We supply ready-built wing and tail sets to a large maker of indoor model aircraft, who reopens the price every year. Each set needs a micro digital hobby servo: a small actuator that turns a control horn to the angle the receiver commands. It must be light enough for a small indoor model, and it must go on holding its load through a long flight. It works in dusty, sometimes humid rooms, never in the wet. It is a cheap product, so assembly time counts as much as parts.

It drops into an existing mount, takes existing horns and plugs into existing receivers. The maker is a small electromechanical firm with presses, moulding, machining and an assembly line, and with the usual suppliers of motors, castings, springs, wire, electronics and fasteners.

| Need | Target or limit |
|---|---|
| Volume | 200,000 a year |
| Mass, lead wires not counted | 4.5 g at most |
| Stall torque | 64 mN m at 4.8 V, 83 mN m at 6 V |
| Speed, unloaded, 4.8 V | 500 deg/s |
| Load on a 10 mm horn | 0.65 kg held without time limit; a third of it moved continuously |
| Command | 90° for pulses of 1000 to 2000 µs, in steps of 0.5° or finer |
| Current | 0.5 A at most |
| Mount | cut-out 20.4 × 8.6 mm, notched for the lead at the output end; two 1.7 mm screws 24.2 mm apart; output on the centre line, 6.3 mm from the nearer screw |
| Room | 17 mm below the mounting face, 11 mm above it, 32 mm long overall |
| Horn | 28-tooth, 3.9 mm spline, 2 mm deep; thread-forming screw for a 1.2 mm hole |
| Receiver | three 0.64 mm square pins at 2.54 mm, 130 mm away |

## Design

**What the cut-out leaves**

The mount settles the outside. A body 20 × 8.2 mm passes the 20.4 × 8.6 cut-out, and the screw pitch puts the output 5.8 mm from mid-case. With 0.6 mm end walls I have 18.8 mm of length inside, and about 7.1 mm of width for gears.

The load is 0.65 kg × 9.81 × 10 mm = 64 mN m, the same as the stall rating at 4.8 V. The structure must bear the 6 V figure, 83 mN m.

A coreless motor 6 mm across and 10 mm long fits the width. Wound to 16 ohm it gives 0.55 mN m at stall and 24,000 rpm at 4.8 V. At 6 V, with 0.75 ohm of bridge and shunt in series, it draws 6 / 16.75 = 0.36 A.

Lying along the base, the motor would need a crown gear, whose depth of mesh changes with that gear's own end play. Standing upright, it needs only spur gears on parallel axes. It stands.

**Two hundred to one in 7 mm**

I expect to lose about 9% in each greased stage, so five stages pass 63%. The ratio needed is then 64 / (0.55 × 0.955 × 0.63) = 193, where 0.955 is the bridge's share.

Four stages would need about 3.73:1 each. If the last wheel keeps a pitch radius of 3.15 mm to fit the width, its pinion's pitch radius falls to 0.84 mm, which leaves almost no wall round a 1 mm axle. Five stages it is: 8:33, 9:33, 13:32, 9:21 and 9:21, or 203:1. That gives 67 mN m at 4.8 V and 84 at 6 V. The speed is 24,000 rpm × 6 / 203 = 710 deg/s, which the controller holds down to the rated 500.

Five centre distances in a row add up to 20.8 mm, more than the inside of the case. So the gears share axes. Gears 2 and 4 run on pin A, 4.5 mm from the output, and gear 3 runs loose on the output's own axis, under the output gear. Gear 1 has its own short pin B. That pin sits 0.73 mm off the centre line, so its wheel is only 5.1 mm across; one of 6.9 like gear 2's would cut into the wall.

The last mesh carries 83 / 3.15 = 26 N. Over about 4 mm of face at module 0.3, with a form factor near 0.38, the root sees about 57 MPa. Acetal yields near 65. One tooth loaded at its tip sees 62, so a stall passes only on paper and must be tested. Brass would be stronger, but the output gear alone is some 150 mm³: 0.2 g in acetal and 1.25 g in brass, and that extra gram breaks the mass limit. All six gears are moulded acetal. Pinions are shifted outward and wheels inward, which strengthens the small teeth and keeps the wheels under 6.9 mm.

These teeth need precision moulds, held to 0.01 mm on teeth and bores and 0.02 mm on centres. Spread over 200,000 a year, the tools still have to be costed.

**Carrying the output**

The controller must see the output itself, not a gear upstream with play in between. I put a 6 mm potentiometer under the gears on the output axis and press the output gear on its flatted shaft, 0.03 mm tight. The same 1 mm shaft is gear 3's axle and the output's lower bearing. Of the 29 N total tooth force, about 10 N reaches the lower bearing, 3.9 mm below the gear. That mesh alone bends the shaft to about 400 MPa, so it is hardened steel; ordinary brass would stay bent.

Above, a 3.95 mm journal runs in a 3.98 mm hole in the top cover. Ball bearings would add cost and need room that the turret doesn't have.

Pin A is hardened, 1 × 13 mm, pressed into the case below and held in a socket of the top cover. About 20 N on 1 × 0.95 mm makes 21 MPa there, roughly half of what damp nylon bears.

Hard stops lie 75° each way, well outside the commanded 45°. A block in the turret stands in a notch of the output gear, where eleven teeth that never mesh are cut down.

**Three mouldings**

A tub with one lid would need a loose deck for the axles, and the gear centres would hang on one more fit. Instead the middle case has a deck 0.6 mm thick, sunk 3.2 mm below the upper seam to give the wheels their widths. Motor and potentiometer go in from below, gears from above. Two 0.9 mm dowels on the top cover line its bearings up with the deck. They are 1.8 mm long and the pins enter their sockets by 1.25 mm, so the dowels find their holes first.

Walls are 0.5 to 0.6 mm. Our moulders want 0.8 or more for ABS and glass-filled resins, which would take the wheels' room, so the case is unfilled PA6. It grows up to 0.7% in room air; backlash and end play allow for that. The body's outer walls have 0.5° of draft. Lapped lips along most of both seams help to keep dust out; they stop short of the screws, the dowels and the lead.

Two 1 mm screws on a diagonal run up from the base through the two lower mouldings and cut their thread in the top cover. The other two corners hold the dowels.

**Board and wires**

The board is 0.6 mm FR4, lying beside the motor and under the potentiometer, held between ribs. The potentiometer's three pins pass straight through it. The motor's two wires and the three-wire lead are soldered on the same open underside, so there are no inner plugs to pay for. The lead is 150 mm long and leaves through a slot at the lower seam, where a 0.15 mm rib pinches its insulation.

Ten bits over the potentiometer's 220° make 0.21° a count. The controller's program isn't in the model yet; it is to limit the current to 0.35 A and, after five seconds, to 0.145 A. That is 0.145² × 16 = 0.34 W in the winding, a rise I estimate at 45 K.

**Assembly and service**

The pinion goes on the motor, and the motor into the middle case, where six crush ribs grip it. The potentiometer is glued in and both pins are pressed. Gears 2, 1, 3 and 4 and a thrust washer drop on greased. The output gear is pressed on with an anvil under the potentiometer's shaft, which also sets neutral. Then come the top cover, insulating tape, board, soldering, bottom cover, screws and label.

With the two screws out, the top cover pulls off against its tight dowels and shows the gears. The lower ones come out only after the output gear is pulled off its shaft. The label crosses the lower seam and must be peeled to reach the board.

**Check against the brief**

- Volume: not shown; the case parts and gears are mouldings, the rest bought, etched or die cut, but cavities and line time for 200,000 a year must be worked out.
- Mass: open, 4.0 g of 4.5 by sum of the parts, without the lead wires; the board's components and solder, which aren't drawn, must still be added.
- Torque: missed at 6 V as drawn, and to be tested at both voltages. I calculate 67 mN m at 4.8 V. At 6 V the motor could give 84, but the limit of 0.35 A trims that to 84 × 0.35 / 0.358 = 82; it must rise to 0.355 A for the 83 needed. A slightly worse train would miss too, at 6 V first, and need a higher ratio.
- Speed: to be tested. The motor's free speed gives 710 deg/s for the 500 needed, but the greased train's drag comes off that.
- Holding 0.65 kg: to be tested. The reduced current gives 54 mN m before friction, and friction must hold the other 10. The last teeth then stand at 57 × 64 / 83 = 44 MPa, where acetal creeps: its creep strength must be worked out, and the teeth widened if it falls short.
- Continuous movement: to be tested for heat; 54 × 0.63 = 34 mN m, or 0.35 kg against 0.22 needed.
- Command: to be tested. The sensor resolves 0.21° and the 90° travel lies inside the stops, but the output must follow in 0.5° steps through the gears' play and friction.
- Current: not shown. A stall draws 0.36 A, but a reversal from 500 deg/s at 6 V would draw (6 + 3.4) / 16.75 = 0.56 A, so the controller's program must hold its limit there too.
- Mount: met. Damp and with its label, the body is 20.14 × 8.34 mm in the 20.4 × 8.6 cut-out, and 2 mm holes 24.2 mm apart take the screws.
- Room: met, with 15.2 mm of 17 below the mounting face, 10.0 of 11 above and 28.3 of 32 overall.
- Horn: met, 2.2 mm of 28-tooth, 3.9 mm spline stands clear for the 2 needed, with a 1.2 mm screw hole.
- Receiver: met, 150 mm of lead for 130, with a three-way plug at 2.54 mm.
- Dusty, humid rooms: open; the journal and the lips' ends are unsealed, so dust must be tested, and growth beyond 0.7% worked out.
- Price: not costed, nor is the assembly time; both must be before we quote.

The weak spots are the small plastic teeth. They may bear a stall, but not endless stalls or a crash; how many of each they must survive is still to be asked of the buyer. With the motor still, I estimate that the horn can rock 2.6° in a dry case and 3.8° in a damp one; the potentiometer sees it and the controller takes it up. In the worst mix of tolerances, damp and stall, the last three meshes may briefly lose full overlap and load a single tooth at its tip.

design.py (build123d, millimetres) builds the pieces and their assembly, and ends with product, the parts list, where each made piece names the folder of its shop programs. Its other words: bodies: what moves as one, the first standing still; joins: how the copies of a body hold; joints: a tree, each at 0 in the pose drawn; couples: gears, screws, belts and cables; cables: drawn only; order: each copy with the way it comes from, and how far; show: about six seconds of the product at work; yearly: how many are made in a year; spec: the ratings, loads, sizes and flows of such a product; drives: what moves each axis; tools: tool points with their payload. Part 1 of 2:

FILE: design.py
"""Sub-micro digital servo, 4 g class: a coreless motor turns a splined output through five spur stages."""

import math
from collections import namedtuple

from build123d import *


# Precision moulds hold 0.01 on teeth, bores and seats; 0.02 on their centres, on the gears' lengths and on the heights of thrust faces; 0.05 on the rest.

# ---- Case. The three mouldings share one frame, with z from the base.
# Sizes are as moulded and assembled, dry. In room air the nylon grows up to 0.7%; the meshes, press fits and gaps allow for it.
CASE_L, CASE_W, CASE_H = 20, 8.2, 19.8
LOW_SEAM, TOP_SEAM = 6.8, 15.2
CORNER_R, EDGE_R, SEAM_BREAK = 0.5, 0.15, 0.08
DRAFT = 0.5
TOP_SLOPE_L, TOP_SLOPE_H = 4.1, 2
BASE_SLOPE_L, BASE_SLOPE_H = 4.2, 2.7
EAR_SPAN, EAR_T = 28.3, 0.8
EAR_PITCH, EAR_HOLE = 24.2, 2  # clearance for 1.7 mounting screws
EAR_COVE = 0.3
WALL = 0.6
GEAR_ROOM_W = 7.1
ROOM_R, POST_R = 0.3, 3.45  # inside corners: plain, and round the screws and dowels
LIP_T, LIP_H, LIP_PLAY = 0.28, 0.5, 0.06  # lapped seams, with their play a side
LIP_END_X, LIP_END_Y, LIP_END_PLAY = 5.7, 2, 0.15  # the lips stop short of the screws, the dowels and the lead
DOWEL_X, DOWEL_Y, DOWEL_D, DOWEL_L = 9, 3.1, 0.9, 1.8  # two dowels of the top cover line its bearings up with the deck's
DOWEL_FIT, DOWEL_SLOT, DOWEL_NOSE, DOWEL_DEPTH = 0.02, 0.16, 0.5, 2.6  # tight; the far hole is a slot toward the near one
DECK_Z, DECK_T = 12, 0.6  # the gears' deck is sunk in the middle case
RIB_T, WEB_T = 0.5, 0.6
LEAD_IN, AXLE_LEAD, BORE_LEAD = 0.1, 0.15, 0.2  # chamfers; those of an axle and its hole add up to 0.25 or more
END_PLAY = 0.15

# ---- Axes
OUT_X = 5.8
CENTRES_A = 4.5  # output to pin A
CENTRES_B, ANGLE_B = 4.2, 10  # pin A to pin B, which lies toward the label
OUTPUT = Vector(OUT_X, 0)
PIN_A = OUTPUT - Vector(CENTRES_A, 0)
PIN_B = PIN_A - Vector(CENTRES_B, 0).rotate(Axis.Z, ANGLE_B)
TRAVEL = 45  # each way, for pulses of 1000 to 2000 microseconds

# ---- Turret
TURRET_D, LOBE_D, TURRET_TOP, LEDGE_TOP = 8.1, 4.9, 22.6, 21.3
COLLAR_D, COLLAR_H = 6.2, 0.4
BOSS_D, BOSS_H = 1.9, 0.5
PAD_AT, PAD_H = (-2.4, 1), 0.1
FLANK_STEP = 0.01  # flanks and blend start just inside the round walls
TURRET_BORE, LOBE_BORE = 7, 3.7
CEILING = TURRET_TOP - WALL
STOP_ANGLE, STOP_R, STOP_H = 75, 2.2, 2.2  # hard stop, each way from neutral; it bears 28 MPa at 83 mN m

# ---- Gear train, 203:1, involute teeth with round roots, greased. The pinion is shifted out and the wheel in.
# Shift and addenda are in modules; the backlash is in mm, and the bearings' play and the case's growth add to it.
# Contact ratios are 1.3 or more, and stay over 1 with plays, tolerances and growth all taken up; with true centres they are 1.04 or more at 83 mN m, the axles bent.
# The roots' nominal stress is then 57 MPa at most (62 under a load at one tooth's tip), against a yield of 65; the controller limits that torque.
Stage = namedtuple("Stage", "module pinion wheel angle shift pinion_addendum wheel_addendum backlash")
Teeth = namedtuple("Teeth", "module count angle shift addendum depth backlash")
STAGES = [
    Stage(0.15, 8, 33, 20, 0.75, 0.75, 1.3, 0.02),  # motor to gear 1
    Stage(0.2, 9, 33, 22.5, 0.35, 0.95, 1.05, 0.02),  # gear 1 to gear 2
    Stage(0.2, 13, 32, 22.5, 0.2, 1.05, 0.95, 0.02),  # gear 2 to gear 3
    Stage(0.3, 9, 21, 25, 0.2, 1, 1, 0.015),  # gear 3 to gear 4
    Stage(0.3, 9, 21, 25, 0.2, 1, 1, 0.015),  # gear 4 to the output
]
TIP_CLEARANCE = 0.03
ROOT_ROUND, END_RELIEF = 0.4, 0.6  # height of the roots' rounding, and the fall of a pinion's end to its tips, in modules
AXLE_PLAY = 0.02
GEAR_FLOAT, WHEEL_GAP = 0.1, 0.3  # a stack's end play is 0.01 at least and, in a damp case, 0.25 at most: less than the gap between wheels
Widths = namedtuple("Widths", "wheel pinion hub", defaults=[0])
GEAR_1 = Widths(0.8, 1.1, 0.3)
GEAR_2 = Widths(0.8, 1.9)
GEAR_3 = Widths(1.3, 2.5)
GEAR_4 = Widths(2, 4.4)
WASHER_D, WASHER_BORE, WASHER_T = 2, 1.1, 0.1
GEAR_1_Z, GEAR_2_Z = 12.3, 12.25  # they stand on bosses of the deck
GEAR_1_TOP = GEAR_1_Z + sum(GEAR_1)  # gear 1 lies with its pinion down
GEAR_3_Z = GEAR_2_Z + GEAR_2.wheel + WHEEL_GAP
GEAR_4_Z = GEAR_2_Z + sum(GEAR_2)
WASHER_Z = GEAR_3_Z + sum(GEAR_3)
OUTPUT_Z = WASHER_Z + WASHER_T
PINION_Z, PINION_HUB_D, PINION_HUB_H, PINION_W = 11.75, 2.1, 1.65, 1.3
PINION_FIT, PINION_GRIP = 0.02, 0.04  # how tight it is all round, and on three flats in the hub

# ---- Output gear
SPLINE_D, SPLINE_ROOT, SPLINE_TEETH, SPLINE_TOP, SPLINE_CHAMFER = 3.9, 3.6, 28, 25.2, 0.2  # micro servo spline 3.9 mm, 28T
SPLINE_LAND, SPLINE_FLOOR = 0.24, 0.16  # shares of a pitch at tip and root
HORN_HOLE = 1.2
HORN_HOLE_DEPTH = 3.1
OUTPUT_W = 4.1
JOURNAL_D, JOURNAL_PLAY, SHOULDER_D = 3.95, 0.03, 5.4
NOTCH_SPAN = 11 * 360 / STAGES[4].wheel  # eleven teeth that never mesh are cut down for the stop

# ---- Gear pins, hardened, pressed into the deck
# At 83 mN m pin A bears 430 MPa and presses its seat in the cover with 21 MPa, half the yield of moist nylon.
Pin = namedtuple("Pin", "at d length foot socket_d")
GEAR_PIN_A = Pin(PIN_A, 1, 13, 9.7, 2.6)
GEAR_PIN_B = Pin(PIN_B, 0.8, 4.5, 11.35, 2)
PIN_FIT, PIN_PLAY = 0.02, 0.01  # tight in the deck, free in the cover
SOCKET_A_Z, SOCKET_B_Z = GEAR_4_Z + sum(GEAR_4) + GEAR_FLOAT, GEAR_1_TOP + GEAR_FLOAT  # mouths of the cover's sockets
PIN_END_PLAY, SOCKET_SKIN, SOCKET_CORE = 0.1, 0.3, 0.5  # a socket ends just over its pin; the tall one of pin B is cored on up to its boss

# ---- Motor
CENTRES_MOTOR = STAGES[0].module * (STAGES[0].pinion + STAGES[0].wheel) / 2  # pin B to the motor
MOTOR = Vector(PIN_B.X - math.sqrt(CENTRES_MOTOR**2 - PIN_B.Y**2), 0)
MOTOR_D, MOTOR_L, MOTOR_FACE = 6, 10, 11.1
MOTOR_OHMS, MOTOR_STALL = 16, 0.55  # mN m at 4.8 V
MOTOR_SHAFT, MOTOR_SHAFT_L, MOTOR_NOSE, MOTOR_NOSE_H = 0.8, 2, 2.2, 0.5
MOTOR_CAP_D, MOTOR_CAP_DEPTH, MOTOR_SHAFT_IN = 5, 0.4, 7.5
MOTOR_REST_Y, MOTOR_REST_L = 3.1, 1.4
MOTOR_TAG_Y, MOTOR_TAG_H = 1.2, 0.4
MOTOR_MOUTH = 6.2
CRUSH_RIBS, CRUSH_R, CRUSH_LEAD, MOTOR_GRIP = 6, 0.25, 0.5, 0.09  # ribs that grip the can
MOTOR_SEAT_D, PINION_HOLE = 4.4, 2.4
MOTOR_END_X = -3.4  # the case is closed round the motor up to here
CORE_HOLE, CORE_HOLE_AT = 1, (-8.8, 2.9)  # cores out the corner that has no screw

# ---- Potentiometer
POT_D, POT_H, POT_PLAY = 6, 2.4, 0.12
POT_KEY_W, POT_KEY_R, POT_KEY_ANGLE = 1.2, 3.8, -45
POT_SHAFT, POT_SHAFT_TOP, POT_FLAT, POT_BUSH_PLAY = 1, 21.6, 0.2, 0.05
POT_FIT, POT_LEAD = 0.03, 0.8  # the output gear is tight on the round and on the flat, behind a lead-in this deep
POT_BOSS_D = 2.6  # the shaft's bearing on the deck
POT_RIVET_D, POT_RIVET_H = 2, 0.3
POT_PIN_X, POT_PIN_PITCH, POT_PIN_W, POT_PIN_L = -1.6, 1.2, 0.35, 2.7  # its pins go through the board
POT_FACE = DECK_Z - DECK_T
POT_END_X = 3.2  # the case is closed round the potentiometer from here
TAG_W, TAG_T = 0.4, 0.2  # solder tags
TAPE_L, TAPE_W, TAPE_T, TAPE_X = 3.4, 3.6, 0.06, 0.4

# ---- Board
BOARD_X0, BOARD_X1, BOARD_W, BOARD_T, BOARD_R = -2.1, 9.28, 6.76, 0.6, 0.5
BOARD_RIBS_X, BOARD_RIB_Y = (-0.3, 3.9), 2.9
WIRE_D, POT_HOLE = 0.4, 0.6
POT_HOLES = [(OUT_X + POT_PIN_X, k * POT_PIN_PITCH) for k in (1, 0, -1)]  # ground, wiper, 3.3 V
MOTOR_PADS = [(2.95, k * 0.55) for k in (1, -1)]
LEAD_PAD_X, LEAD_PAD_PITCH = 7.8, 0.9

# ---- Case screws, on a diagonal
SCREW_HEAD, SCREW_HEAD_H = 1.6, 0.55
SCREW_D, SCREW_PITCH, CROSS_W, CROSS_DEPTH = 1, 0.32, 0.25, 0.4
SCREW_X, SCREW_Y, RECESS_R = 9.05, 3.15, 1
SCREW_CLEAR, SCREW_PILOT, SCREW_TIP_ROOM = 1.1, 0.8, 0.5
Screw = namedtuple("Screw", "side seat length")
FRONT_SCREW = Screw(-1, 0.7, 16.5)
REAR_SCREW = Screw(1, 3.2, 14)
SCREWS = [FRONT_SCREW, REAR_SCREW]

# ---- Label
LABEL_L, LABEL_H, LABEL_R, LABEL_Z = 18.6, 10.6, 1, 9.7
LABEL_T = 0.08

# ---- Lead and JR plug, for 0.64 square pins at 2.54
LEAD_D = 0.8
LEAD_Z = LOW_SEAM - LEAD_D / 2
LEAD_SLOT_W = 3 * LEAD_D + END_PLAY
PINCH_W, PINCH_H = 0.3, 0.15  # a rib in the slot grips the insulation
PLUG_L, PLUG_W, PLUG_H, PLUG_PITCH = 14, 7.6, 2.6, 2.54
PLUG_GRIP_L, PLUG_GRIP_W = 4.9, 8.1
PLUG_MOUTH, PLUG_WINDOW_X, PLUG_WINDOW_L, PLUG_WINDOW_W = 1, 3.4, 5, 1.8
PLUG_LATCH_L, PLUG_LATCH_W, CONTACT_GAP_X = 2.9, 1.1, 3.4
PLUG_RIB_DROP = 0.3
PLUG_CELL, PLUG_FRONT, PLUG_KEY = 1.7, 0.8, 0.4
CONTACT_W, CONTACT_T, CONTACT_BOX_L, CONTACT_L, CRIMP_D, CRIMP_L = 1.6, 0.2, 4.6, 11.5, 1.3, 3.5
PLUG_AT, PLUG_ANGLE = (2.9, -34.4, 0), 10

UP = (Align.CENTER, Align.CENTER, Align.MIN)
DOWN = (Align.CENTER, Align.CENTER, Align.MAX)
LEAN = math.tan(math.radians(DRAFT))


# ---------------------------------------------------------------- Shared sketches
def level(z):
    return Plane.XY.offset(z)


def polar(r, degrees):
    return Vector(r, 0).rotate(Axis.Z, degrees)


def screw_place(screw):
    return Vector(screw.side * SCREW_X, screw.side * SCREW_Y)


def dowel_place(side):
    return (side * DOWEL_X, -side * DOWEL_Y)


def room_outline():
    """The inside of the case under the deck; the two corners with screws are filled."""
    with BuildSketch() as room:
        Rectangle(CASE_L - 2 * WALL, CASE_W - 2 * WALL)
        fillet([v for v in room.vertices() if v.X * v.Y > 0], POST_R)
        fillet([v for v in room.vertices() if v.X * v.Y < 0 and abs(v.X) > SCREW_X and abs(v.Y) > BOARD_RIB_Y], ROOM_R)
    return room.sketch


def gear_room_outline():
    """The room for the gears; all four corners are filled, for the screws and the dowels."""
    with BuildSketch() as room:
        RectangleRounded(CASE_L - 2 * WALL, GEAR_ROOM_W, POST_R)
    return room.sketch


def lap_outline(seam, play=0.0, end_play=0.0):
    """The outside of a seam's lips (two L-shaped ones below, four straight ones above), or with play, of the rebate that takes them."""
    inset = WALL - LIP_T - play
    corner = Pos(LIP_END_X + end_play + CASE_W / 2, end_play + CASE_W / 2 + (LIP_END_Y if seam == TOP_SEAM else -LIP_END_Y))
    turns = [(0, 0, 0), (0, 0, 180)] + [(180, 0, 0), (0, 180, 0)] * (seam == TOP_SEAM)
    with BuildSketch() as lap:
        RectangleRounded(CASE_L - 2 * inset, CASE_W - 2 * inset, ROOM_R)
        with Locations([(Rot(*turn) * corner).position for turn in turns]):
            Rectangle(CASE_W, CASE_W, mode=Mode.SUBTRACT)
    return lap.sketch


def relieved_boss(at, d, wheel_at, wheel_room):
    """A round boss, cut back for the wheel on the next axis."""
    with BuildSketch() as boss:
        with Locations(at):
            Circle(d / 2)
        with Locations(wheel_at):
            Circle(wheel_room / 2, mode=Mode.SUBTRACT)
    return boss.sketch


def sector(inner, outer, middle, span):
    a, b = middle - span / 2, middle + span / 2
    with BuildSketch() as ring:
        with BuildLine():
            ThreePointArc(polar(outer, a), polar(outer, middle), polar(outer, b))
            Line(polar(outer, b), polar(inner, b))
            ThreePointArc(polar(inner, b), polar(inner, middle), polar(inner, a))
            Line(polar(inner, a), polar(outer, a))
        make_face()
    return ring.sketch


def tooth_depth(stage):
    return stage.module * (stage.pinion_addendum + stage.wheel_addendum) + TIP_CLEARANCE


def pinion_teeth(stage):
    return Teeth(stage.module, stage.pinion, stage.angle, stage.shift, stage.pinion_addendum, tooth_depth(stage), stage.backlash)


def wheel_teeth(stage):
    return Teeth(stage.module, stage.wheel, stage.angle, -stage.shift, stage.wheel_addendum, tooth_depth(stage), stage.backlash)


def tip_radius(teeth):
    return teeth.module * (teeth.count / 2 + teeth.shift + teeth.addendum)


def root_radius(teeth):
    return tip_radius(teeth) - teeth.depth


def gear_outline(teeth):
    """Involute teeth with round roots; one tooth points along +x."""
    module, count, shift = teeth.module, teeth.count, teeth.shift
    alpha, step = math.radians(teeth.angle), 360 / count
    base, root, tip = module * count / 2 * math.cos(alpha), root_radius(teeth), tip_radius(teeth)
    foot = root + module * ROOT_ROUND

    def half_angle(r):
        roll = math.acos(min(base / r, 1))
        at_pitch = (math.pi / 2 + 2 * shift * math.tan(alpha) - teeth.backlash / module / 2) / count
        return math.degrees(at_pitch + math.tan(alpha) - alpha - math.tan(roll) + roll)

    radii = [foot + (tip - foot) * (k / 6) ** 1.5 for k in range(7)]
    with BuildSketch() as outline:
        with BuildLine():
            for k in range(count):
                rising = [polar(r, k * step - half_angle(r)) for r in radii]
                falling = [polar(r, k * step + half_angle(r)) for r in reversed(radii)]
                Spline(rising)
                ThreePointArc(rising[-1], polar(tip, k * step), falling[0])
                Spline(falling)
                ThreePointArc(falling[-1], polar(root, (k + 0.5) * step), polar(foot, (k + 1) * step - half_angle(foot)))
        make_face()
    return outline.sketch


def chamfered_hole(d, depth, lead_in=LEAD_IN):
    """A hole from z = 0 upward with a chamfered mouth, to be subtracted."""
    with BuildPart() as hole:
        with BuildSketch(Plane.XZ):
            Polygon((0, 0), (d / 2 + lead_in, 0), (d / 2, lead_in), (d / 2, depth), (0, depth), align=None)
        revolve(axis=Axis.Z)
    return hole.part


def slope_wedge(side, length, height, z, inset=0.0):
    """What a sloping end takes off the case: side -1 at the top of the motor end, +1 under the output end."""
    drop = side * inset * math.hypot(length, height) / length
    start = Vector(side * (CASE_L / 2 - length), z + drop)
    way = Vector(side * length, side * height)
    a, b = start - way / 2, start + way * 1.2
    with BuildPart() as wedge:
        with BuildSketch(Plane.XZ):
            Polygon(a, (b.X, a.Y), b, align=None)
        extrude(amount=CASE_W, both=True)
    return wedge.part


# ---------------------------------------------------------------- Case
def make_top_cover():
    with BuildPart() as ears:
        with BuildSketch(level(TOP_SEAM)):
            SlotOverall(EAR_SPAN, CASE_W)
        extrude(amount=EAR_T, taper=DRAFT)
        fillet(ears.edges().group_by(Axis.Z)[-1], EDGE_R)
        with Locations(level(TOP_SEAM + EAR_T)), GridLocations(EAR_PITCH, 0, 2, 1):
            CounterSinkHole(EAR_HOLE / 2, EAR_HOLE / 2 + SEAM_BREAK, counter_sink_angle=90)

    with BuildPart() as coves:
        with BuildSketch(Plane.XZ):
            with Locations((0, TOP_SEAM + EAR_T)):
                Rectangle(CASE_L + 2 * EAR_COVE - EDGE_R, EAR_COVE, align=(Align.CENTER, Align.MIN))
            with Locations((0, TOP_SEAM + EAR_T + EAR_COVE)), GridLocations(CASE_L + 2 * EAR_COVE - EDGE_R, 0, 2, 1):
                Circle(EAR_COVE, mode=Mode.SUBTRACT)
        extrude(amount=CASE_W / 2 - CORNER_R, both=True)

    with BuildPart() as turret:
        with BuildSketch(level(CASE_H - WALL)):
            with Locations(OUTPUT):
                Circle(TURRET_D / 2)
            with Locations(PIN_A):
                Circle(LOBE_D / 2)
        extrude(amount=TURRET_TOP - CASE_H + WALL)
        fillet([e for e in turret.edges().filter_by(Axis.Z) if abs(e.center().Y) > LOBE_D / 4], CORNER_R)
        fillet(turret.edges().group_by(Axis.Z)[-1], EDGE_R)
        # Straight flanks between turret and lobe, up to the ledge
        flank = 90 + math.degrees(math.asin((TURRET_D - LOBE_D) / 2 / CENTRES_A))
        big, small = TURRET_D / 2 - FLANK_STEP, LOBE_D / 2 - FLANK_STEP
        with BuildSketch(level(CASE_H - WALL)):
            Polygon(OUTPUT + polar(big, flank), PIN_A + polar(small, flank), PIN_A + polar(small, -flank), OUTPUT + polar(big, -flank), align=None)
        extrude(amount=LEDGE_TOP - CASE_H + WALL)

    with BuildPart() as blend:  # between the deck and the foot of turret, flanks and lobe; it runs out at the deck's edges
        with Locations((0, 0, CASE_H)):
            Box(EAR_SPAN, 2 * CASE_W, EDGE_R, align=DOWN)
        with BuildSketch(level(CASE_H)):
            with BuildLine():
                ThreePointArc(OUTPUT + polar(big, -flank), OUTPUT + polar(big, 0), OUTPUT + polar(big, flank))
                Line(OUTPUT + polar(big, flank), PIN_A + polar(small, flank))
                ThreePointArc(PIN_A + polar(small, flank), PIN_A + polar(small, 180), PIN_A + polar(small, -flank))
                Line(PIN_A + polar(small, -flank), OUTPUT + polar(big, -flank))
            make_face()
        extrude(amount=WALL)
        fillet(blend.edges(Select.LAST).group_by(Axis.Z)[0], EDGE_R)
        with Locations((0, 0, CASE_H)):
            Box(CASE_L - 3 * EDGE_R, CASE_W - 3 * EDGE_R, EDGE_R, align=UP, mode=Mode.INTERSECT)

    with BuildPart() as room:
        with BuildSketch(level(TOP_SEAM)):
            add(gear_room_outline())
        extrude(amount=CASE_H - WALL - TOP_SEAM, taper=DRAFT)
        add(slope_wedge(-1, TOP_SLOPE_L, TOP_SLOPE_H, CASE_H, WALL), mode=Mode.SUBTRACT)
        with BuildSketch(level(CASE_H - WALL)):
            with Locations(OUTPUT):
                Circle(TURRET_BORE / 2)
            with Locations(PIN_A):
                Circle(LOBE_BORE / 2)
        extrude(amount=CEILING - CASE_H + WALL)
        fillet(room.edges().group_by(Axis.Z)[-1], EDGE_R)
        # The stop stands in the notch of the output gear
        with BuildSketch(level(CEILING - STOP_H)), Locations(OUTPUT):
            add(sector(STOP_R, TURRET_D / 2, 0, NOTCH_SPAN - 2 * STOP_ANGLE))
        extrude(amount=STOP_H, mode=Mode.SUBTRACT)
        # Two webs brace the socket of pin B against the walls
        for at, length, width in (((PIN_B.X, 0), WEB_T, CASE_W), (PIN_B - Vector(CASE_W / 2, 0), CASE_W, WEB_T)):
            with BuildSketch(level(CASE_H - WALL)), Locations(at):
                Rectangle(length, width)
            extrude(amount=TOP_SEAM + EAR_T - CASE_H + WALL, taper=DRAFT, mode=Mode.SUBTRACT)

    with BuildPart() as cover:
        with BuildSketch(level(TOP_SEAM)):
            RectangleRounded(CASE_L, CASE_W, CORNER_R)
        extrude(amount=CASE_H - TOP_SEAM, taper=DRAFT)
        add(slope_wedge(-1, TOP_SLOPE_L, TOP_SLOPE_H, CASE_H), mode=Mode.SUBTRACT)
        fillet([e for e in cover.edges() if e.bounding_box().min.Z > TOP_SEAM + EAR_T], EDGE_R)
        add([ears.part, coves.part, turret.part])
        add(blend.part)
        # Collar, the bosses over both pins, and the pad beside them
        for at, z, d, h in ((OUTPUT, TURRET_TOP, COLLAR_D, COLLAR_H), (PIN_A, TURRET_TOP, BOSS_D, BOSS_H), (PIN_B, CASE_H, BOSS_D, BOSS_H)):
            with Locations(at + Vector(0, 0, z)):
                Cylinder(d / 2, h, align=UP)
            rims = cover.edges(Select.LAST).filter_by(GeomType.CIRCLE)
            fillet([e for e in rims if math.isclose(e.radius, d / 2)], EDGE_R)
        with Locations((*PAD_AT, CASE_H)):
            Cylinder(BOSS_D / 2, PAD_H, align=UP)
        add(room.part, mode=Mode.SUBTRACT)
        with BuildSketch(level(TOP_SEAM)):
            add(lap_outline(TOP_SEAM, LIP_PLAY, LIP_END_PLAY))
        extrude(amount=LIP_H + END_PLAY, mode=Mode.SUBTRACT)
        # The dowels enter the middle case before the pins reach their sockets
        with Locations([(*dowel_place(side), TOP_SEAM - DOWEL_L + DOWEL_NOSE) for side in (1, -1)]):
            Cylinder(DOWEL_D / 2, DOWEL_L - DOWEL_NOSE, align=UP)
            Cone(DOWEL_D / 2 - BORE_LEAD, DOWEL_D / 2, DOWEL_NOSE, align=DOWN)
        # The pins' sockets reach down to gear 4 and gear 1
        for pin, mouth, roof, wheel_at in ((GEAR_PIN_A, SOCKET_A_Z, TURRET_TOP, OUTPUT), (GEAR_PIN_B, SOCKET_B_Z, CASE_H, PIN_A)):
            with BuildSketch(level(roof - WALL)):
                add(relieved_boss(pin.at, pin.socket_d, wheel_at, TURRET_BORE))
            extrude(amount=mouth - roof + WALL, taper=DRAFT)
            with Locations((pin.at.X, pin.at.Y, mouth)):
                add(chamfered_hole(pin.d + PIN_PLAY, pin.foot + pin.length + PIN_END_PLAY - mouth, AXLE_LEAD), mode=Mode.SUBTRACT)
                Cylinder(SOCKET_CORE / 2, roof + BOSS_H - SOCKET_SKIN - mouth, align=UP, mode=Mode.SUBTRACT)
        # Output bearing and screw pilots
        with Locations((OUT_X, 0, CEILING)):
            add(chamfered_hole(JOURNAL_D + JOURNAL_PLAY, 2 * WALL, BORE_LEAD), mode=Mode.SUBTRACT)
        for screw in SCREWS:
            with Locations(screw_place(screw) + Vector(0, 0, TOP_SEAM)):
                add(chamfered_hole(SCREW_PILOT, screw.seat + screw.length + SCREW_TIP_ROOM - TOP_SEAM), mode=Mode.SUBTRACT)
    return cover.part


def board_ribs():
    """Four ribs on the long walls, between which the board is captive."""
    with BuildSketch() as ribs:
        for x in BOARD_RIBS_X:
            with Locations((x, 0)), GridLocations(0, 2 * (BOARD_RIB_Y + WALL), 1, 2):
                Rectangle(RIB_T, 2 * WALL)
    return ribs.sketch


def make_middle_case():
    with BuildPart() as room:
        with BuildSketch(level(LOW_SEAM)):
            add(room_outline())
            with Locations((MOTOR_END_X, 0)):
                Rectangle(CASE_L, CASE_L, align=(Align.MAX, Align.CENTER), mode=Mode.SUBTRACT)
            with Locations(MOTOR):
                Circle(MOTOR_D / 2 + WALL, mode=Mode.SUBTRACT)
        extrude(amount=POT_FACE - LOW_SEAM, taper=DRAFT)
        fillet(room.edges().group_by(Axis.Z)[-1], EDGE_R)
        # The potentiometer's pocket and the sockets of both pins hang from the deck
        with BuildSketch(level(POT_FACE - POT_H)):
            with Locations((POT_END_X, 0)):
                Rectangle(CASE_L, CASE_L, align=(Align.MIN, Align.CENTER))
            with Locations(OUTPUT):
                Circle(POT_D / 2 + WALL)
        extrude(amount=POT_H, mode=Mode.SUBTRACT)
        for pin in (GEAR_PIN_A, GEAR_PIN_B):
            with Locations((pin.at.X, pin.at.Y, pin.foot - WALL)):
                Cylinder(pin.socket_d / 2, DECK_Z - pin.foot + WALL, align=UP, mode=Mode.SUBTRACT)
        with BuildSketch(level(LOW_SEAM + BOARD_T)):
            add(board_ribs())
        extrude(amount=TOP_SEAM - LOW_SEAM, taper=-DRAFT, mode=Mode.SUBTRACT)

    with BuildPart() as case:
        with BuildSketch(level(LOW_SEAM)):
            RectangleRounded(CASE_L, CASE_W, CORNER_R)
        extrude(amount=TOP_SEAM - LOW_SEAM, taper=DRAFT)
        chamfer(case.edges().group_by(Axis.Z)[-1], SEAM_BREAK)
        # Lips at both seams, with a lead-in outside
        for seam, way, width in ((TOP_SEAM, 1, GEAR_ROOM_W), (LOW_SEAM, -1, CASE_W - 2 * WALL)):
            with BuildPart(mode=Mode.PRIVATE) as lips:
                with BuildSketch(level(seam)):
                    add(lap_outline(seam))
                extrude(amount=way * LIP_H)
                chamfer(lips.edges().group_by(Axis.Z)[-1 if way > 0 else 0], LEAD_IN)
                with BuildSketch(level(seam)):
                    RectangleRounded(CASE_L - 2 * WALL, width, ROOM_R)
                extrude(amount=way * LIP_H, mode=Mode.SUBTRACT)
            add(lips.part)
        # The well for the gears, and the bosses on which gears 1, 2 and 3 stand
        with BuildSketch(level(TOP_SEAM)):
            add(gear_room_outline())
        extrude(amount=DECK_Z - TOP_SEAM, mode=Mode.SUBTRACT)
        fillet(case.edges(Select.LAST).filter_by_position(Axis.Z, DECK_Z - LEAD_IN, DECK_Z + LEAD_IN), EDGE_R)
        with Locations((PIN_A.X, PIN_A.Y, DECK_Z)):
            Cylinder(GEAR_PIN_A.socket_d / 2, GEAR_2_Z - DECK_Z, align=UP)
        for at, d, z in ((PIN_B, GEAR_PIN_B.socket_d, GEAR_1_Z), (OUTPUT, POT_BOSS_D, GEAR_3_Z)):
            with BuildSketch(level(DECK_Z)):
                add(relieved_boss(at, d, PIN_A, GEAR_ROOM_W))
            extrude(amount=z - DECK_Z)
        add(room.part, mode=Mode.SUBTRACT)
        # Motor pocket with its shoulder, the way for the pinion, and the crush ribs
        with BuildSketch(Plane.XZ), Locations((MOTOR.X, 0)):
            Polygon((0, LOW_SEAM), (MOTOR_MOUTH / 2, LOW_SEAM), (MOTOR_MOUTH / 2 - (MOTOR_FACE - LOW_SEAM) * LEAN, MOTOR_FACE),
                    (MOTOR_SEAT_D / 2, MOTOR_FACE), (MOTOR_SEAT_D / 2, POT_FACE), (PINION_HOLE / 2, POT_FACE),
                    (PINION_HOLE / 2, DECK_Z), (0, DECK_Z), align=None)
        revolve(axis=Axis(MOTOR, (0, 0, 1)), mode=Mode.SUBTRACT)
        with Locations((MOTOR.X, 0, LOW_SEAM + CRUSH_LEAD)), PolarLocations((MOTOR_D - MOTOR_GRIP) / 2 + CRUSH_R, CRUSH_RIBS):
            Cylinder(CRUSH_R, MOTOR_FACE - LOW_SEAM - CRUSH_LEAD, align=UP)
            Cone(CRUSH_R / 4, CRUSH_R, CRUSH_LEAD, align=DOWN)
        # Keyed pocket of the potentiometer, and the bearing of its shaft
        with Locations((OUT_X, 0, POT_FACE - POT_H)):
            add(chamfered_hole(POT_D + POT_PLAY, POT_H, 2 * LEAD_IN), mode=Mode.SUBTRACT)
            Box(POT_KEY_R + POT_PLAY, POT_KEY_W + POT_PLAY, POT_H, rotation=(0, 0, POT_KEY_ANGLE), align=(Align.MIN, Align.CENTER, Align.MIN), mode=Mode.SUBTRACT)
        with Locations((OUT_X, 0, POT_FACE)):
            add(chamfered_hole(POT_SHAFT + AXLE_PLAY, GEAR_3_Z - POT_FACE, BORE_LEAD), mode=Mode.SUBTRACT)
        # Pin seats, dowel holes and screw ways
        for pin, top, lead_in in ((GEAR_PIN_A, GEAR_2_Z, AXLE_LEAD), (GEAR_PIN_B, GEAR_1_Z, LEAD_IN)):
            with Locations(Location((pin.at.X, pin.at.Y, top), (180, 0, 0))):
                add(chamfered_hole(pin.d - PIN_FIT, top - pin.foot, lead_in), mode=Mode.SUBTRACT)
        with BuildSketch(level(TOP_SEAM)):
            with Locations(dowel_place(1)):
                Circle((DOWEL_D - DOWEL_FIT) / 2)
            with Locations(dowel_place(-1)):
                SlotOverall(DOWEL_D + DOWEL_SLOT, DOWEL_D - DOWEL_FIT, rotation=-math.degrees(math.atan2(DOWEL_Y, DOWEL_X)))
        extrude(amount=-DOWEL_DEPTH, mode=Mode.SUBTRACT)
        chamfer(case.edges(Select.LAST).group_by(Axis.Z)[-1], LEAD_IN)
        with BuildSketch(level(TOP_SEAM)), Locations([screw_place(screw) for screw in SCREWS]):
            Circle(SCREW_CLEAR / 2)
        extrude(amount=LOW_SEAM - TOP_SEAM, taper=-DRAFT, mode=Mode.SUBTRACT)
        with BuildSketch(level(LOW_SEAM)), Locations(CORE_HOLE_AT):
            Circle(CORE_HOLE / 2)
        extrude(amount=POT_FACE - LOW_SEAM, taper=DRAFT, mode=Mode.SUBTRACT)
    return case.part


def make_bottom_cover():
    with BuildPart() as room:
        with BuildSketch(level(LOW_SEAM)):
            add(room_outline())
        extrude(amount=WALL - LOW_SEAM, taper=DRAFT)
        add(slope_wedge(1, BASE_SLOPE_L, BASE_SLOPE_H, 0, WALL), mode=Mode.SUBTRACT)
        fillet([e for e in room.edges() if e.bounding_box().max.Z < LOW_SEAM - LIP_H], EDGE_R)
        for screw in SCREWS:  # walls round the screw heads
            with Locations(screw_place(screw)):
                Cylinder(RECESS_R + RIB_T, screw.seat + WALL, align=UP, mode=Mode.SUBTRACT)
        with Locations((MOTOR.X, 0, MOTOR_FACE - MOTOR_L - 2 * END_PLAY)):  # the front one is cut back for the motor
            Cylinder(MOTOR_D / 2 + END_PLAY, MOTOR_L / 2, align=UP)
        with BuildSketch(level(LOW_SEAM - END_PLAY)):
            add(board_ribs())
        extrude(amount=-LOW_SEAM, taper=-DRAFT, mode=Mode.SUBTRACT)
        with Locations(MOTOR), GridLocations(0, 2 * MOTOR_REST_Y, 1, 2):  # rests behind the motor's rim
            Box(RIB_T, MOTOR_REST_L, MOTOR_FACE - MOTOR_L - END_PLAY, align=UP, mode=Mode.SUBTRACT)

    with BuildPart() as cover:
        with BuildSketch(level(LOW_SEAM)):
            RectangleRounded(CASE_L, CASE_W, CORNER_R)
        extrude(amount=-LOW_SEAM, taper=DRAFT)
        add(slope_wedge(1, BASE_SLOPE_L, BASE_SLOPE_H, 0), mode=Mode.SUBTRACT)
        fillet([e for e in cover.edges() if e.bounding_box().max.Z < LOW_SEAM / 2], EDGE_R)
        chamfer(cover.edges().group_by(Axis.Z)[-1], SEAM_BREAK)
        add(room.part, mode=Mode.SUBTRACT)
        with BuildSketch(level(LOW_SEAM)):
            add(lap_outline(LOW_SEAM, LIP_PLAY, LIP_END_PLAY))
            Rectangle(CASE_L / 2, CASE_W - 2 * (WALL + LIP_PLAY), mode=Mode.SUBTRACT)  # spares the ribs
        extrude(amount=-LIP_H - END_PLAY, mode=Mode.SUBTRACT)
        # Slot for the lead, with the rib that pinches it against the middle case
        with Locations((CASE_L / 2, 0, LOW_SEAM)):
            Box(4 * WALL, LEAD_SLOT_W, LEAD_D, align=DOWN, mode=Mode.SUBTRACT)
        with Locations((CASE_L / 2 - WALL / 2, 0, LOW_SEAM - LEAD_D)):
            Box(PINCH_W, LEAD_SLOT_W, PINCH_H, align=UP)
        # Corner recesses for the screw heads
        for screw in SCREWS:
            with BuildSketch(level(screw.seat)), Locations(screw_place(screw) + Vector(RECESS_R, RECESS_R) * screw.side):
                RectangleRounded(4 * RECESS_R, 4 * RECESS_R, RECESS_R)
            extrude(amount=-screw.seat, mode=Mode.SUBTRACT)
            with Locations(screw_place(screw)):
                Cylinder(SCREW_CLEAR / 2, LOW_SEAM, align=UP, mode=Mode.SUBTRACT)
    return cover.part


def make_label():
    with BuildPart() as label:
        with BuildSketch():
            RectangleRounded(LABEL_L, LABEL_H, LABEL_R)
        extrude(amount=LABEL_T)
    return label.part


# ---------------------------------------------------------------- Gears
def relieved_pinion(stage, width):
    """A pinion from z = 0 upward. Its end falls away from the core to the tips: the core takes the thrust, and the teeth slide into mesh."""
    teeth = pinion_teeth(stage)
    core, rim = root_radius(teeth) - TIP_CLEARANCE, tip_radius(teeth) + TIP_CLEARANCE
    with BuildPart() as pinion:
        extrude(gear_outline(teeth), amount=width)
        with BuildSketch(Plane.XZ):
            Polygon((core, width), (rim, width - END_RELIEF * stage.module), (rim, width), align=None)
        revolve(axis=Axis.Z, mode=Mode.SUBTRACT)
    return pinion.part


def compound_gear(driven, driving, widths, axle):
    """The wheel of one stage and the pinion of the next; the bore has a lead-in at both ends."""
    with BuildPart() as gear:
        extrude(gear_outline(wheel_teeth(driven)), amount=widths.wheel)
        if widths.hub:
            Cylinder(tip_radius(pinion_teeth(driving)) + LEAD_IN, widths.wheel + widths.hub, align=UP)
        with Locations((0, 0, widths.wheel + widths.hub)):
            add(relieved_pinion(driving, widths.pinion))
        add(chamfered_hole(axle + AXLE_PLAY, sum(widths), BORE_LEAD), mode=Mode.SUBTRACT)
        with Locations(Location((0, 0, sum(widths)), (180, 0, 0))):
            add(chamfered_hole(axle + AXLE_PLAY, widths.pinion, AXLE_LEAD), mode=Mode.SUBTRACT)
    return gear.part


def make_gear_1():
    return compound_gear(STAGES[0], STAGES[1], GEAR_1, GEAR_PIN_B.d)


def make_gear_2():
    return compound_gear(STAGES[1], STAGES[2], GEAR_2, GEAR_PIN_A.d)


def make_gear_3():
    return compound_gear(STAGES[2], STAGES[3], GEAR_3, POT_SHAFT)


def make_gear_4():
    return compound_gear(STAGES[3], STAGES[4], GEAR_4, GEAR_PIN_A.d)


def make_motor_pinion():
    depth = MOTOR_FACE + MOTOR_SHAFT_L - PINION_Z
    with BuildPart() as pinion:
        Cylinder(PINION_HUB_D / 2, PINION_HUB_H, align=UP)
        with Locations((0, 0, PINION_HUB_H)):
            add(relieved_pinion(STAGES[0], PINION_W))
        # The shaft stops on the floor of the bore, under the teeth
        add(chamfered_hole(MOTOR_SHAFT - PINION_FIT, depth, BORE_LEAD), mode=Mode.SUBTRACT)
        # Three flats in the hub grip the shaft
        with BuildSketch(level(2 * BORE_LEAD)), PolarLocations((MOTOR_SHAFT - PINION_GRIP) / 2, 3):
            Rectangle(LEAD_IN, MOTOR_SHAFT / 2, align=(Align.MIN, Align.CENTER))
        extrude(amount=depth - 2 * BORE_LEAD)
    return pinion.part


def make_output_gear():
    shoulder, collar, top = CEILING - GEAR_FLOAT - OUTPUT_Z, TURRET_TOP + COLLAR_H - OUTPUT_Z, SPLINE_TOP - OUTPUT_Z
    step = 360 / SPLINE_TEETH
    tooth = [(SPLINE_D, -SPLINE_LAND / 2), (SPLINE_D, SPLINE_LAND / 2), (SPLINE_ROOT, (1 - SPLINE_FLOOR) / 2), (SPLINE_ROOT, (1 + SPLINE_FLOOR) / 2)]
    with BuildPart() as spline:
        with BuildSketch(level(collar)):
            Polygon(*[polar(d / 2, (k + share) * step) for k in range(SPLINE_TEETH) for d, share in tooth], align=None)
        extrude(amount=top - collar)
        with BuildSketch(Plane.XZ):  # lead-in for the horn
            Polygon((SPLINE_D / 2 - SPLINE_CHAMFER, top), (SPLINE_D / 2 + SPLINE_CHAMFER, top - 2 * SPLINE_CHAMFER), (SPLINE_D / 2 + SPLINE_CHAMFER, top), align=None)
        revolve(axis=Axis.Z, mode=Mode.SUBTRACT)

    with BuildPart() as gear:
        extrude(gear_outline(wheel_teeth(STAGES[4])), amount=OUTPUT_W)
        Cylinder(SHOULDER_D / 2, shoulder, align=UP)
        with BuildSketch(level(shoulder)):  # the ends of this notch meet the stop
            add(sector(JOURNAL_D / 2, TURRET_D / 2, 0, NOTCH_SPAN))
        extrude(amount=-STOP_H - END_PLAY, mode=Mode.SUBTRACT)
        Cylinder(JOURNAL_D / 2, collar, align=UP)
        add(spline.part)
        # Flatted bore, pressed on until the potentiometer's shaft meets its floor; a cone leads in both the round and the flat
        bore, flat = (POT_SHAFT - POT_FIT) / 2, (POT_SHAFT - POT_FIT) / 2 - POT_FLAT
        with BuildSketch():
            Circle(bore)
            with Locations((flat, 0)):
                Rectangle(POT_SHAFT, POT_SHAFT, align=(Align.MIN, Align.CENTER), mode=Mode.SUBTRACT)
        extrude(amount=POT_SHAFT_TOP - OUTPUT_Z, mode=Mode.SUBTRACT)
        Cone(bore + BORE_LEAD, flat - POT_FIT, POT_LEAD, align=UP, mode=Mode.SUBTRACT)
        # Pilot of the horn screw
        with Locations(Location((0, 0, top), (180, 0, 0))):
            add(chamfered_hole(HORN_HOLE, HORN_HOLE_DEPTH), mode=Mode.SUBTRACT)
    return gear.part


# ---------------------------------------------------------------- Board
def board_outline():
    with BuildSketch() as outline:
        with Locations((BOARD_X0, 0)):
            Rectangle(BOARD_X1 - BOARD_X0, BOARD_W, align=(Align.MIN, Align.CENTER))
        corners = outline.vertices().sort_by_distance((BOARD_X1, BOARD_W / 2))
        fillet(corners[1:], BOARD_R)
        fillet(outline.vertices().sort_by_distance((BOARD_X1, BOARD_W / 2))[0], POST_R)
    return outline.sketch


def make_control_board():
    with BuildPart() as board:
        extrude(board_outline(), amount=BOARD_T)
        with Locations(POT_HOLES):
            Hole(POT_HOLE / 2)
    return board.part


# ---------------------------------------------------------------- Bought parts
def make_motor_can():
    with BuildPart() as can:
        Cylinder(MOTOR_D / 2, MOTOR_L, align=DOWN)
        fillet(can.edges().group_by(Axis.Z)[-1], MOTOR_CAP_DEPTH)
        Cylinder(MOTOR_NOSE / 2, MOTOR_NOSE_H, align=UP)
        with Locations((0, 0, -MOTOR_L)):
            Cylinder(MOTOR_CAP_D / 2, MOTOR_CAP_DEPTH, align=UP, mode=Mode.SUBTRACT)
        with Locations((0, 0, -MOTOR_L - MOTOR_TAG_H)), GridLocations(0, 2 * MOTOR_TAG_Y, 1, 2):
            Box(TAG_T, TAG_W, MOTOR_TAG_H + MOTOR_CAP_DEPTH, align=UP)
        with Locations((0, 0, MOTOR_NOSE_H)):
            Hole((MOTOR_SHAFT + AXLE_PLAY) / 2, MOTOR_NOSE_H + MOTOR_SHAFT_IN + END_PLAY)
    return can.part


def make_motor_shaft():
    with BuildPart() as shaft:
        with Locations((0, 0, MOTOR_SHAFT_L)):
            Cylinder(MOTOR_SHAFT / 2, MOTOR_SHAFT_L + MOTOR_SHAFT_IN, align=DOWN)
        chamfer(shaft.edges().group_by(Axis.Z)[-1], LEAD_IN)
    return shaft.part


def make_potentiometer_body():
    with BuildPart() as body:
        with BuildSketch():
            Circle(POT_D / 2)
            Rectangle(POT_KEY_R, POT_KEY_W, rotation=POT_KEY_ANGLE, align=(Align.MIN, Align.CENTER))
        extrude(amount=-POT_H)
        with Locations(Location((0, 0, -POT_H), (180, 0, 0))):
            CounterBoreHole((POT_SHAFT + POT_BUSH_PLAY) / 2, POT_RIVET_D / 2 + END_PLAY, POT_RIVET_H + END_PLAY + WHEEL_GAP)
        with Locations((POT_PIN_X, 0, -POT_H)), GridLocations(0, POT_PIN_PITCH, 1, 3):
            Box(TAG_T, POT_PIN_W, POT_PIN_L, align=DOWN)
    return body.part


def make_potentiometer_shaft():
    """It floats endwise in the body, so that the output's thrust goes to the case."""
    top, rivet = POT_SHAFT_TOP - POT_FACE, END_PLAY - POT_H
    with BuildPart() as shaft:
        with Locations((0, 0, rivet)):
            Cylinder(POT_SHAFT / 2, top - rivet, align=UP)
            Cylinder(POT_RIVET_D / 2, POT_RIVET_H, align=UP)
        with Locations((POT_SHAFT / 2 - POT_FLAT, 0, top)):
            Box(POT_SHAFT, POT_SHAFT, POT_SHAFT_TOP - OUTPUT_Z, align=(Align.MIN, Align.CENTER, Align.MAX), mode=Mode.SUBTRACT)
        chamfer(shaft.edges().group_by(Axis.Z)[-1], AXLE_LEAD)
    return shaft.part


def make_insulating_tape():
    with BuildPart() as tape:
        Box(TAPE_L, TAPE_W, TAPE_T, align=DOWN)
    return tape.part


def make_thrust_washer():
    with BuildPart() as washer:
        Cylinder(WASHER_D / 2, WASHER_T, align=UP)
        Hole(WASHER_BORE / 2)
    return washer.part


def gear_pin(pin):
    with BuildPart() as part:
        Cylinder(pin.d / 2, pin.length, align=UP)
        chamfer(part.edges().filter_by(GeomType.CIRCLE), AXLE_LEAD)
    return part.part


def make_pin_a():
    return gear_pin(GEAR_PIN_A)


def make_pin_b():
    return gear_pin(GEAR_PIN_B)


def case_screw(length):
    """Thread-forming pan head screw with a cross recess."""
    with BuildPart() as screw:
        Cylinder(SCREW_HEAD / 2, SCREW_HEAD_H, align=UP)
        fillet(screw.edges().group_by(Axis.Z)[-1], SCREW_HEAD_H / 2)
        Cylinder(SCREW_D / 2, length, align=DOWN)
        chamfer(screw.edges().group_by(Axis.Z)[0], SCREW_PITCH / 2)
        with BuildSketch(level(SCREW_HEAD_H)):
            for turn in (0, 90):
                Rectangle(SCREW_D, CROSS_W, rotation=turn)
        extrude(amount=-CROSS_DEPTH, mode=Mode.SUBTRACT)
    return screw.part


def make_front_screw():
    return case_screw(FRONT_SCREW.length)


def make_rear_screw():
    return case_screw(REAR_SCREW.length)


def make_plug_housing():
    along = (Align.MIN, Align.CENTER, Align.CENTER)
    with BuildPart() as plug:
        with BuildSketch():
            Rectangle(PLUG_L, PLUG_W, align=(Align.MIN, Align.CENTER))
            with Locations((PLUG_L, 0)):
                Rectangle(PLUG_GRIP_L, PLUG_GRIP_W, align=(Align.MAX, Align.CENTER))
        extrude(amount=PLUG_H)
        chamfer(plug.edges().filter_by(Axis.X).group_by(Axis.Z)[0].group_by(Axis.X)[0], PLUG_KEY)  # keys it in the receiver
        chamfer(plug.edges().filter_by(Axis.Z).group_by(Axis.X)[0], EDGE_R)
        with GridLocations(0, PLUG_PITCH, 1, 3):
            with Locations((0, 0, PLUG_H / 2)):
                Box(PLUG_L, PLUG_MOUTH, PLUG_MOUTH, align=along, mode=Mode.SUBTRACT)
            with Locations((PLUG_FRONT, 0, PLUG_H / 2)):
                Box(PLUG_L, PLUG_CELL, PLUG_CELL, align=along, mode=Mode.SUBTRACT)
        chamfer([e for wire in plug.faces().sort_by(Axis.X)[0].inner_wires() for e in wire.edges()], EDGE_R)  # leads the pins in
        # Windows, each with the latch that holds a contact; the two ribs between them are sunk
        with Locations((PLUG_WINDOW_X, 0, PLUG_H)), GridLocations(0, PLUG_PITCH, 1, 2):
            Box(PLUG_WINDOW_L, PLUG_PITCH - PLUG_LATCH_W, PLUG_RIB_DROP, align=(Align.MIN, Align.CENTER, Align.MAX), mode=Mode.SUBTRACT)
        with BuildSketch(level(PLUG_H)), Locations((PLUG_WINDOW_X + PLUG_WINDOW_L, 0)), GridLocations(0, PLUG_PITCH, 1, 3):
            Rectangle(PLUG_WINDOW_L, PLUG_WINDOW_W, align=(Align.MAX, Align.CENTER))
            Rectangle(PLUG_LATCH_L, PLUG_LATCH_W, align=(Align.MAX, Align.CENTER), mode=Mode.SUBTRACT)
        extrude(amount=-PLUG_H / 4, mode=Mode.SUBTRACT)
        with Locations((PLUG_WINDOW_X + PLUG_WINDOW_L - PLUG_LATCH_L, 0, (PLUG_H + PLUG_CELL) / 2)), GridLocations(0, PLUG_PITCH, 1, 3):
            Box(PLUG_LATCH_W, PLUG_LATCH_W, 4 * CONTACT_T, align=along)
    return plug.part

def make_plug_contact():
    with BuildPart() as contact:
        with BuildSketch(Plane.YZ):
            RectangleRounded(CONTACT_W, CONTACT_W, 1.5 * CONTACT_T)
            Rectangle(CONTACT_W - 2 * CONTACT_T, CONTACT_W - 2 * CONTACT_T, mode=Mode.SUBTRACT)
        extrude(amount=CONTACT_BOX_L)
        with Locations((CONTACT_GAP_X, 0, CONTACT_W / 2)):  # the gap behind the contact spring
            Box(CONTACT_T, CONTACT_W, CONTACT_W / 2, mode=Mode.SUBTRACT)
        with Locations((0, 0, -CONTACT_W / 2)):
            Box(CONTACT_L, CONTACT_W / 2, CONTACT_T, align=(Align.MIN, Align.CENTER, Align.MIN))
        with BuildSketch(Plane.YZ.offset(CONTACT_L)):
            Circle(CRIMP_D / 2)
            Circle(LEAD_D / 2, mode=Mode.SUBTRACT)
        extrude(amount=-CRIMP_L)
    return contact.part


# ---------------------------------------------------------------- Places
def meshing_turn(stage, wheel_at, wheel_turn, pinion_at):
    """The angle at which a pinion's teeth fall into those of its wheel."""
    way = math.degrees(math.atan2(pinion_at.Y - wheel_at.Y, pinion_at.X - wheel_at.X))
    return (way + 180 + (180 + (way - wheel_turn) * stage.wheel) / stage.pinion) % (360 / stage.pinion)


TURN_4 = meshing_turn(STAGES[4], OUTPUT, 0, PIN_A)
TURN_3 = meshing_turn(STAGES[3], PIN_A, TURN_4, OUTPUT)
TURN_2 = meshing_turn(STAGES[2], OUTPUT, TURN_3, PIN_A)
TURN_1 = meshing_turn(STAGES[1], PIN_A, TURN_2, PIN_B)
TURN_MOTOR = meshing_turn(STAGES[0], PIN_B, TURN_1, MOTOR)
PLUG = Location(PLUG_AT, (0, 0, PLUG_ANGLE))
LABEL = Location((0, (LABEL_Z - LOW_SEAM) * LEAN - CASE_W / 2, LABEL_Z), (90 - DRAFT, 0, 0))
OVER = Rot(180, 0, 0)


def on(axis, z, turn=0):
    return Location((axis.X, axis.Y, z), (0, 0, turn))


# ---------------------------------------------------------------- Wiring
PLUS_X, PLUS_Z, MINUS_Z = [1, 0, 0], [0, 0, 1], [0, 0, -1]
MOTOR_BEND = 2.4
# The middle wire of the lead, 150 long: x, y, z and heading
LEAD_WAY = [(15, 0.1, 6.5, 2), (22, 0.4, 5.7, 8), (34.5, 7, 4, 24), (62, 13, 0.4, 5), (75, -3, 0.4, -90), (59, -22.5, 0.4, -175), (36, -26.5, 0.4, -163), (23.5, -30.8, 1.1, -165)]


def cable(d, finish, points):
    return {"d": d, "finish": finish, "through": [["frame", list(at), list(way)] for at, way in points]}


def lead_wire(side, finish):
    """From its pad on the board, through the slot, to its contact in the plug."""
    inside = [((LEAD_PAD_X, side * LEAD_PAD_PITCH, LEAD_Z), PLUS_X), ((CASE_L / 2 - WALL, side * LEAD_D, LEAD_Z), PLUS_X), ((CASE_L / 2 + 1, side * LEAD_D, LEAD_Z), PLUS_X)]
    free = [(Vector(x, y, z) + polar(side * LEAD_D, heading + 90), polar(1, heading)) for x, y, z, heading in LEAD_WAY]
    in_plug = [((PLUG * Pos(x, -side * PLUG_PITCH, PLUG_H / 2)).position, polar(-1, PLUG_ANGLE)) for x in (PLUG_L + 0.5, PLUG_FRONT + CONTACT_L - CRIMP_L / 2)]
    return cable(LEAD_D, finish, inside + free + in_plug)


def motor_wire(side, pad, finish):
    """From a tag of the motor, along the floor and up to its pad under the board."""
    (x, y), z = pad, MOTOR_FACE - MOTOR_L - MOTOR_TAG_H + TAG_W / 2 - LEAD_IN / 2
    return cable(WIRE_D, finish, [((MOTOR.X + TAG_T / 2, side * MOTOR_TAG_Y, z), PLUS_X), ((x - MOTOR_BEND, y, z), PLUS_X), ((x, y, z + MOTOR_BEND), PLUS_Z), ((x, y, LOW_SEAM), PLUS_Z)])


# ---------------------------------------------------------------- Product
CASE_RESIN = "PA6"  # ABS and glass-filled resins need walls of 0.8 or more, which leave no room for the wheels
MOTOR_UNIT = f"coreless motor 6 x 10, shaft 0.8 x 2, 4.8 to 6 V, {MOTOR_OHMS} ohm, 24000 rpm and {MOTOR_STALL} mN m stall at 4.8 V"
POT_UNIT = "servo potentiometer 6 mm, 5k linear over 220 degrees, board pins, flatted shaft 1 of hardened stainless steel"
PLUG_UNIT = "servo lead 150 with JR plug, 3 ways at 2.54, 6 V DC 2 A"
GREASE = "PAO grease with PTFE, plastic-safe, NLGI 1, 10 mg on all teeth, both pins, the potentiometer's shaft, the thrust faces and the journal"
HORN_ARM = 10  # the user's horn, at which the load is rated


def moulded(folder, material, finish):
    return {"folder": folder, "material": material, "finish": finish}


def bought_pin(pin):
    return {"bought": f"hardened and ground pin {pin.d} x {pin.length}, 60 HRC", "material": "bearing steel 100Cr6", "finish": "steel"}


def bought_screw(screw):
    return {"bought": f"thread-forming micro screw {SCREW_D} x {screw.length}, pan head, cross recess", "material": "steel", "finish": "nickel",
            "threads": [{"male": True, "d": SCREW_D, "pitch": -SCREW_PITCH, "from": [0, 0, screw.seat - TOP_SEAM + SCREW_D], "to": [0, 0, -screw.length]}]}


def hinge(name, at, z, **more):
    return {"name": name, "type": "hinge", "on": "frame", "moves": name, "at": [at.X, at.Y, z], "axis": PLUS_Z, **more}


def mesh(stage, follows, drive, pinion, wheel):
    return {"follows": follows, "drive": drive, "ratio": -stage.wheel / stage.pinion, "between": [pinion, wheel]}


if __name__ == "__main__":
    contact = make_plug_contact()
    assembly = Compound(children=[
        Location() * make_middle_case(),  # Middle case-1
        Location() * make_top_cover(),  # Top cover-1
        Location() * make_bottom_cover(),  # Bottom cover-1
        on(OUTPUT, OUTPUT_Z) * make_output_gear(),  # Output gear-1
        on(PIN_A, GEAR_4_Z, TURN_4) * make_gear_4(),  # Fourth gear-1
        on(OUTPUT, GEAR_3_Z, TURN_3) * make_gear_3(),  # Third gear-1
        on(PIN_A, GEAR_2_Z, TURN_2) * make_gear_2(),  # Second gear-1
        on(PIN_B, GEAR_1_TOP, TURN_1) * OVER * make_gear_1(),  # First gear-1
        on(MOTOR, PINION_Z, TURN_MOTOR) * make_motor_pinion(),  # Motor pinion-1
        on(PIN_A, GEAR_PIN_A.foot) * make_pin_a(),  # Pin A-1
        on(PIN_B, GEAR_PIN_B.foot) * make_pin_b(),  # Pin B-1
        on(OUTPUT, WASHER_Z) * make_thrust_washer(),  # Thrust washer-1
        on(MOTOR, MOTOR_FACE) * make_motor_can(),  # Motor can-1
        on(MOTOR, MOTOR_FACE) * make_motor_shaft(),  # Motor shaft-1
        on(OUTPUT, POT_FACE) * make_potentiometer_body(),  # Potentiometer body-1
        on(OUTPUT, POT_FACE) * make_potentiometer_shaft(),  # Potentiometer shaft-1
        Location((OUT_X + TAPE_X, 0, POT_FACE - POT_H)) * make_insulating_tape(),  # Insulating tape-1
        Location((0, 0, LOW_SEAM)) * make_control_board(),  # Control board-1
        on(screw_place(FRONT_SCREW), FRONT_SCREW.seat) * OVER * make_front_screw(),  # Front screw-1
        on(screw_place(REAR_SCREW), REAR_SCREW.seat) * OVER * make_rear_screw(),  # Rear screw-1
        LABEL * make_label(),  # Label-1
        PLUG * make_plug_housing(),  # Plug housing-1
        *[PLUG * Pos(PLUG_FRONT, k * PLUG_PITCH, PLUG_H / 2) * contact for k in (1, 0, -1)],  # Plug contact
    ])

product = {
    "name": "Sub-micro digital servo, 4 g",
    "yearly": 200000,
    "pieces": {
        "Top cover": moulded("top_cover", CASE_RESIN, "#26242b plastic"),
        "Middle case": moulded("middle_case", CASE_RESIN, "#26242b plastic"),
        "Bottom cover": moulded("bottom_cover", CASE_RESIN, "#26242b plastic"),
        "Output gear": moulded("output_gear", "acetal (POM)", "#eef2ec plastic"),
        "Fourth gear": moulded("gear_4", "acetal (POM)", "#eef2ec plastic"),
        "Third gear": moulded("gear_3", "acetal (POM)", "#eef2ec plastic"),
        "Second gear": moulded("gear_2", "acetal (POM)", "#eef2ec plastic"),
        "First gear": moulded("gear_1", "acetal (POM)", "#eef2ec plastic"),
        "Motor pinion": moulded("motor_pinion", "acetal (POM)", "#eef2ec plastic"),
        "Control board": {"folder": "control_board", "material": "FR4", "finish": "green"},
        "Label": {"folder": "label", "material": "PET", "finish": "#1a181d plastic"},
        "Motor can": {"bought": MOTOR_UNIT, "material": "steel, nickel plated", "finish": "nickel", "grams": 1.14},
        "Motor shaft": {"bought": MOTOR_UNIT, "material": "stainless steel", "finish": "steel", "grams": 0.04},
        "Potentiometer body": {"bought": POT_UNIT, "material": "PBT-GF30", "finish": "black plastic", "grams": 0.15},
        "Potentiometer shaft": {"bought": POT_UNIT, "material": "stainless steel 420", "finish": "steel", "grams": 0.08},
        "Insulating tape": {"bought": "polyimide adhesive tape 0.06", "material": "polyimide", "finish": "#c9821e plastic", "grams": 0.001},
        "Thrust washer": {"bought": f"nylon shim washer {WASHER_BORE} x {WASHER_D} x {WASHER_T}", "material": "PA6", "finish": "white plastic", "grams": 0.001},
        "Pin A": bought_pin(GEAR_PIN_A),
        "Pin B": bought_pin(GEAR_PIN_B),
        "Front screw": bought_screw(FRONT_SCREW),
        "Rear screw": bought_screw(REAR_SCREW),
        "Plug housing": {"bought": PLUG_UNIT, "material": "PBT", "finish": "#202022 plastic", "grams": 0.22},
        "Plug contact": {"bought": PLUG_UNIT, "material": "phosphor bronze", "finish": "nickel", "grams": 0.07},
    },
    "bodies": {
        "frame": ["Middle case-1"],
        "output": ["Output gear-1", "Potentiometer shaft-1", "Thrust washer-1"],  # the washer is loose on the shaft
        "gear 4": ["Fourth gear-1"],
        "gear 3": ["Third gear-1"],
        "gear 2": ["Second gear-1"],
        "gear 1": ["First gear-1"],
        "rotor": ["Motor shaft-1", "Motor pinion-1"],
    },
    "joins": [
        ["Motor pinion-1", "Motor shaft-1", "press"],
        ["Motor can-1", "Middle case-1", "press"],
        ["Pin A-1", "Middle case-1", "press"],
        ["Pin B-1", "Middle case-1", "press"],
        ["Output gear-1", "Potentiometer shaft-1", "press"],
        ["Top cover-1", "Middle case-1", "press"],  # its dowels; the screws hold it down
        ["Potentiometer body-1", "Middle case-1", "glue"],
        ["Potentiometer body-1", "Control board-1", "solder"],
        ["Insulating tape-1", "Potentiometer body-1", "glue"],
        ["Label-1", "Middle case-1", "glue"],
        ["Label-1", "Bottom cover-1", "glue"],
    ],
    "joints": [
        hinge("output", OUTPUT, TURRET_TOP, range=[-TRAVEL, TRAVEL]),  # the controller's range; by hand it goes on to the stop
        hinge("gear 4", PIN_A, GEAR_4_Z),
        hinge("gear 3", OUTPUT, GEAR_3_Z),  # it runs on the potentiometer's shaft, which turns with the output
        hinge("gear 2", PIN_A, GEAR_2_Z),
        hinge("gear 1", PIN_B, GEAR_1_TOP),
        hinge("rotor", MOTOR, MOTOR_FACE),
    ],
    "couples": [
        mesh(STAGES[4], "gear 4", "output", "Fourth gear-1", "Output gear-1"),
        mesh(STAGES[3], "gear 3", "gear 4", "Third gear-1", "Fourth gear-1"),
        mesh(STAGES[2], "gear 2", "gear 3", "Second gear-1", "Third gear-1"),
        mesh(STAGES[1], "gear 1", "gear 2", "First gear-1", "Second gear-1"),
        mesh(STAGES[0], "rotor", "gear 1", "Motor pinion-1", "First gear-1"),
    ],
    # U2 holds the motor to the rated speed and to 0.35 A (83 mN m), and after five seconds to 0.145 A: 0.34 W, which warms the winding by 45 K and, with the train's friction, still holds the rated load.
    "drives": [{"joint": "output", "by": ["Motor can-1", "Motor shaft-1"], "rated": 0.064, "peak": 0.083, "speed": 500}],
    "tools": [{"on": "Output gear-1", "at": [OUT_X + HORN_ARM, 0, SPLINE_TOP], "payload_kg": 0.65}],
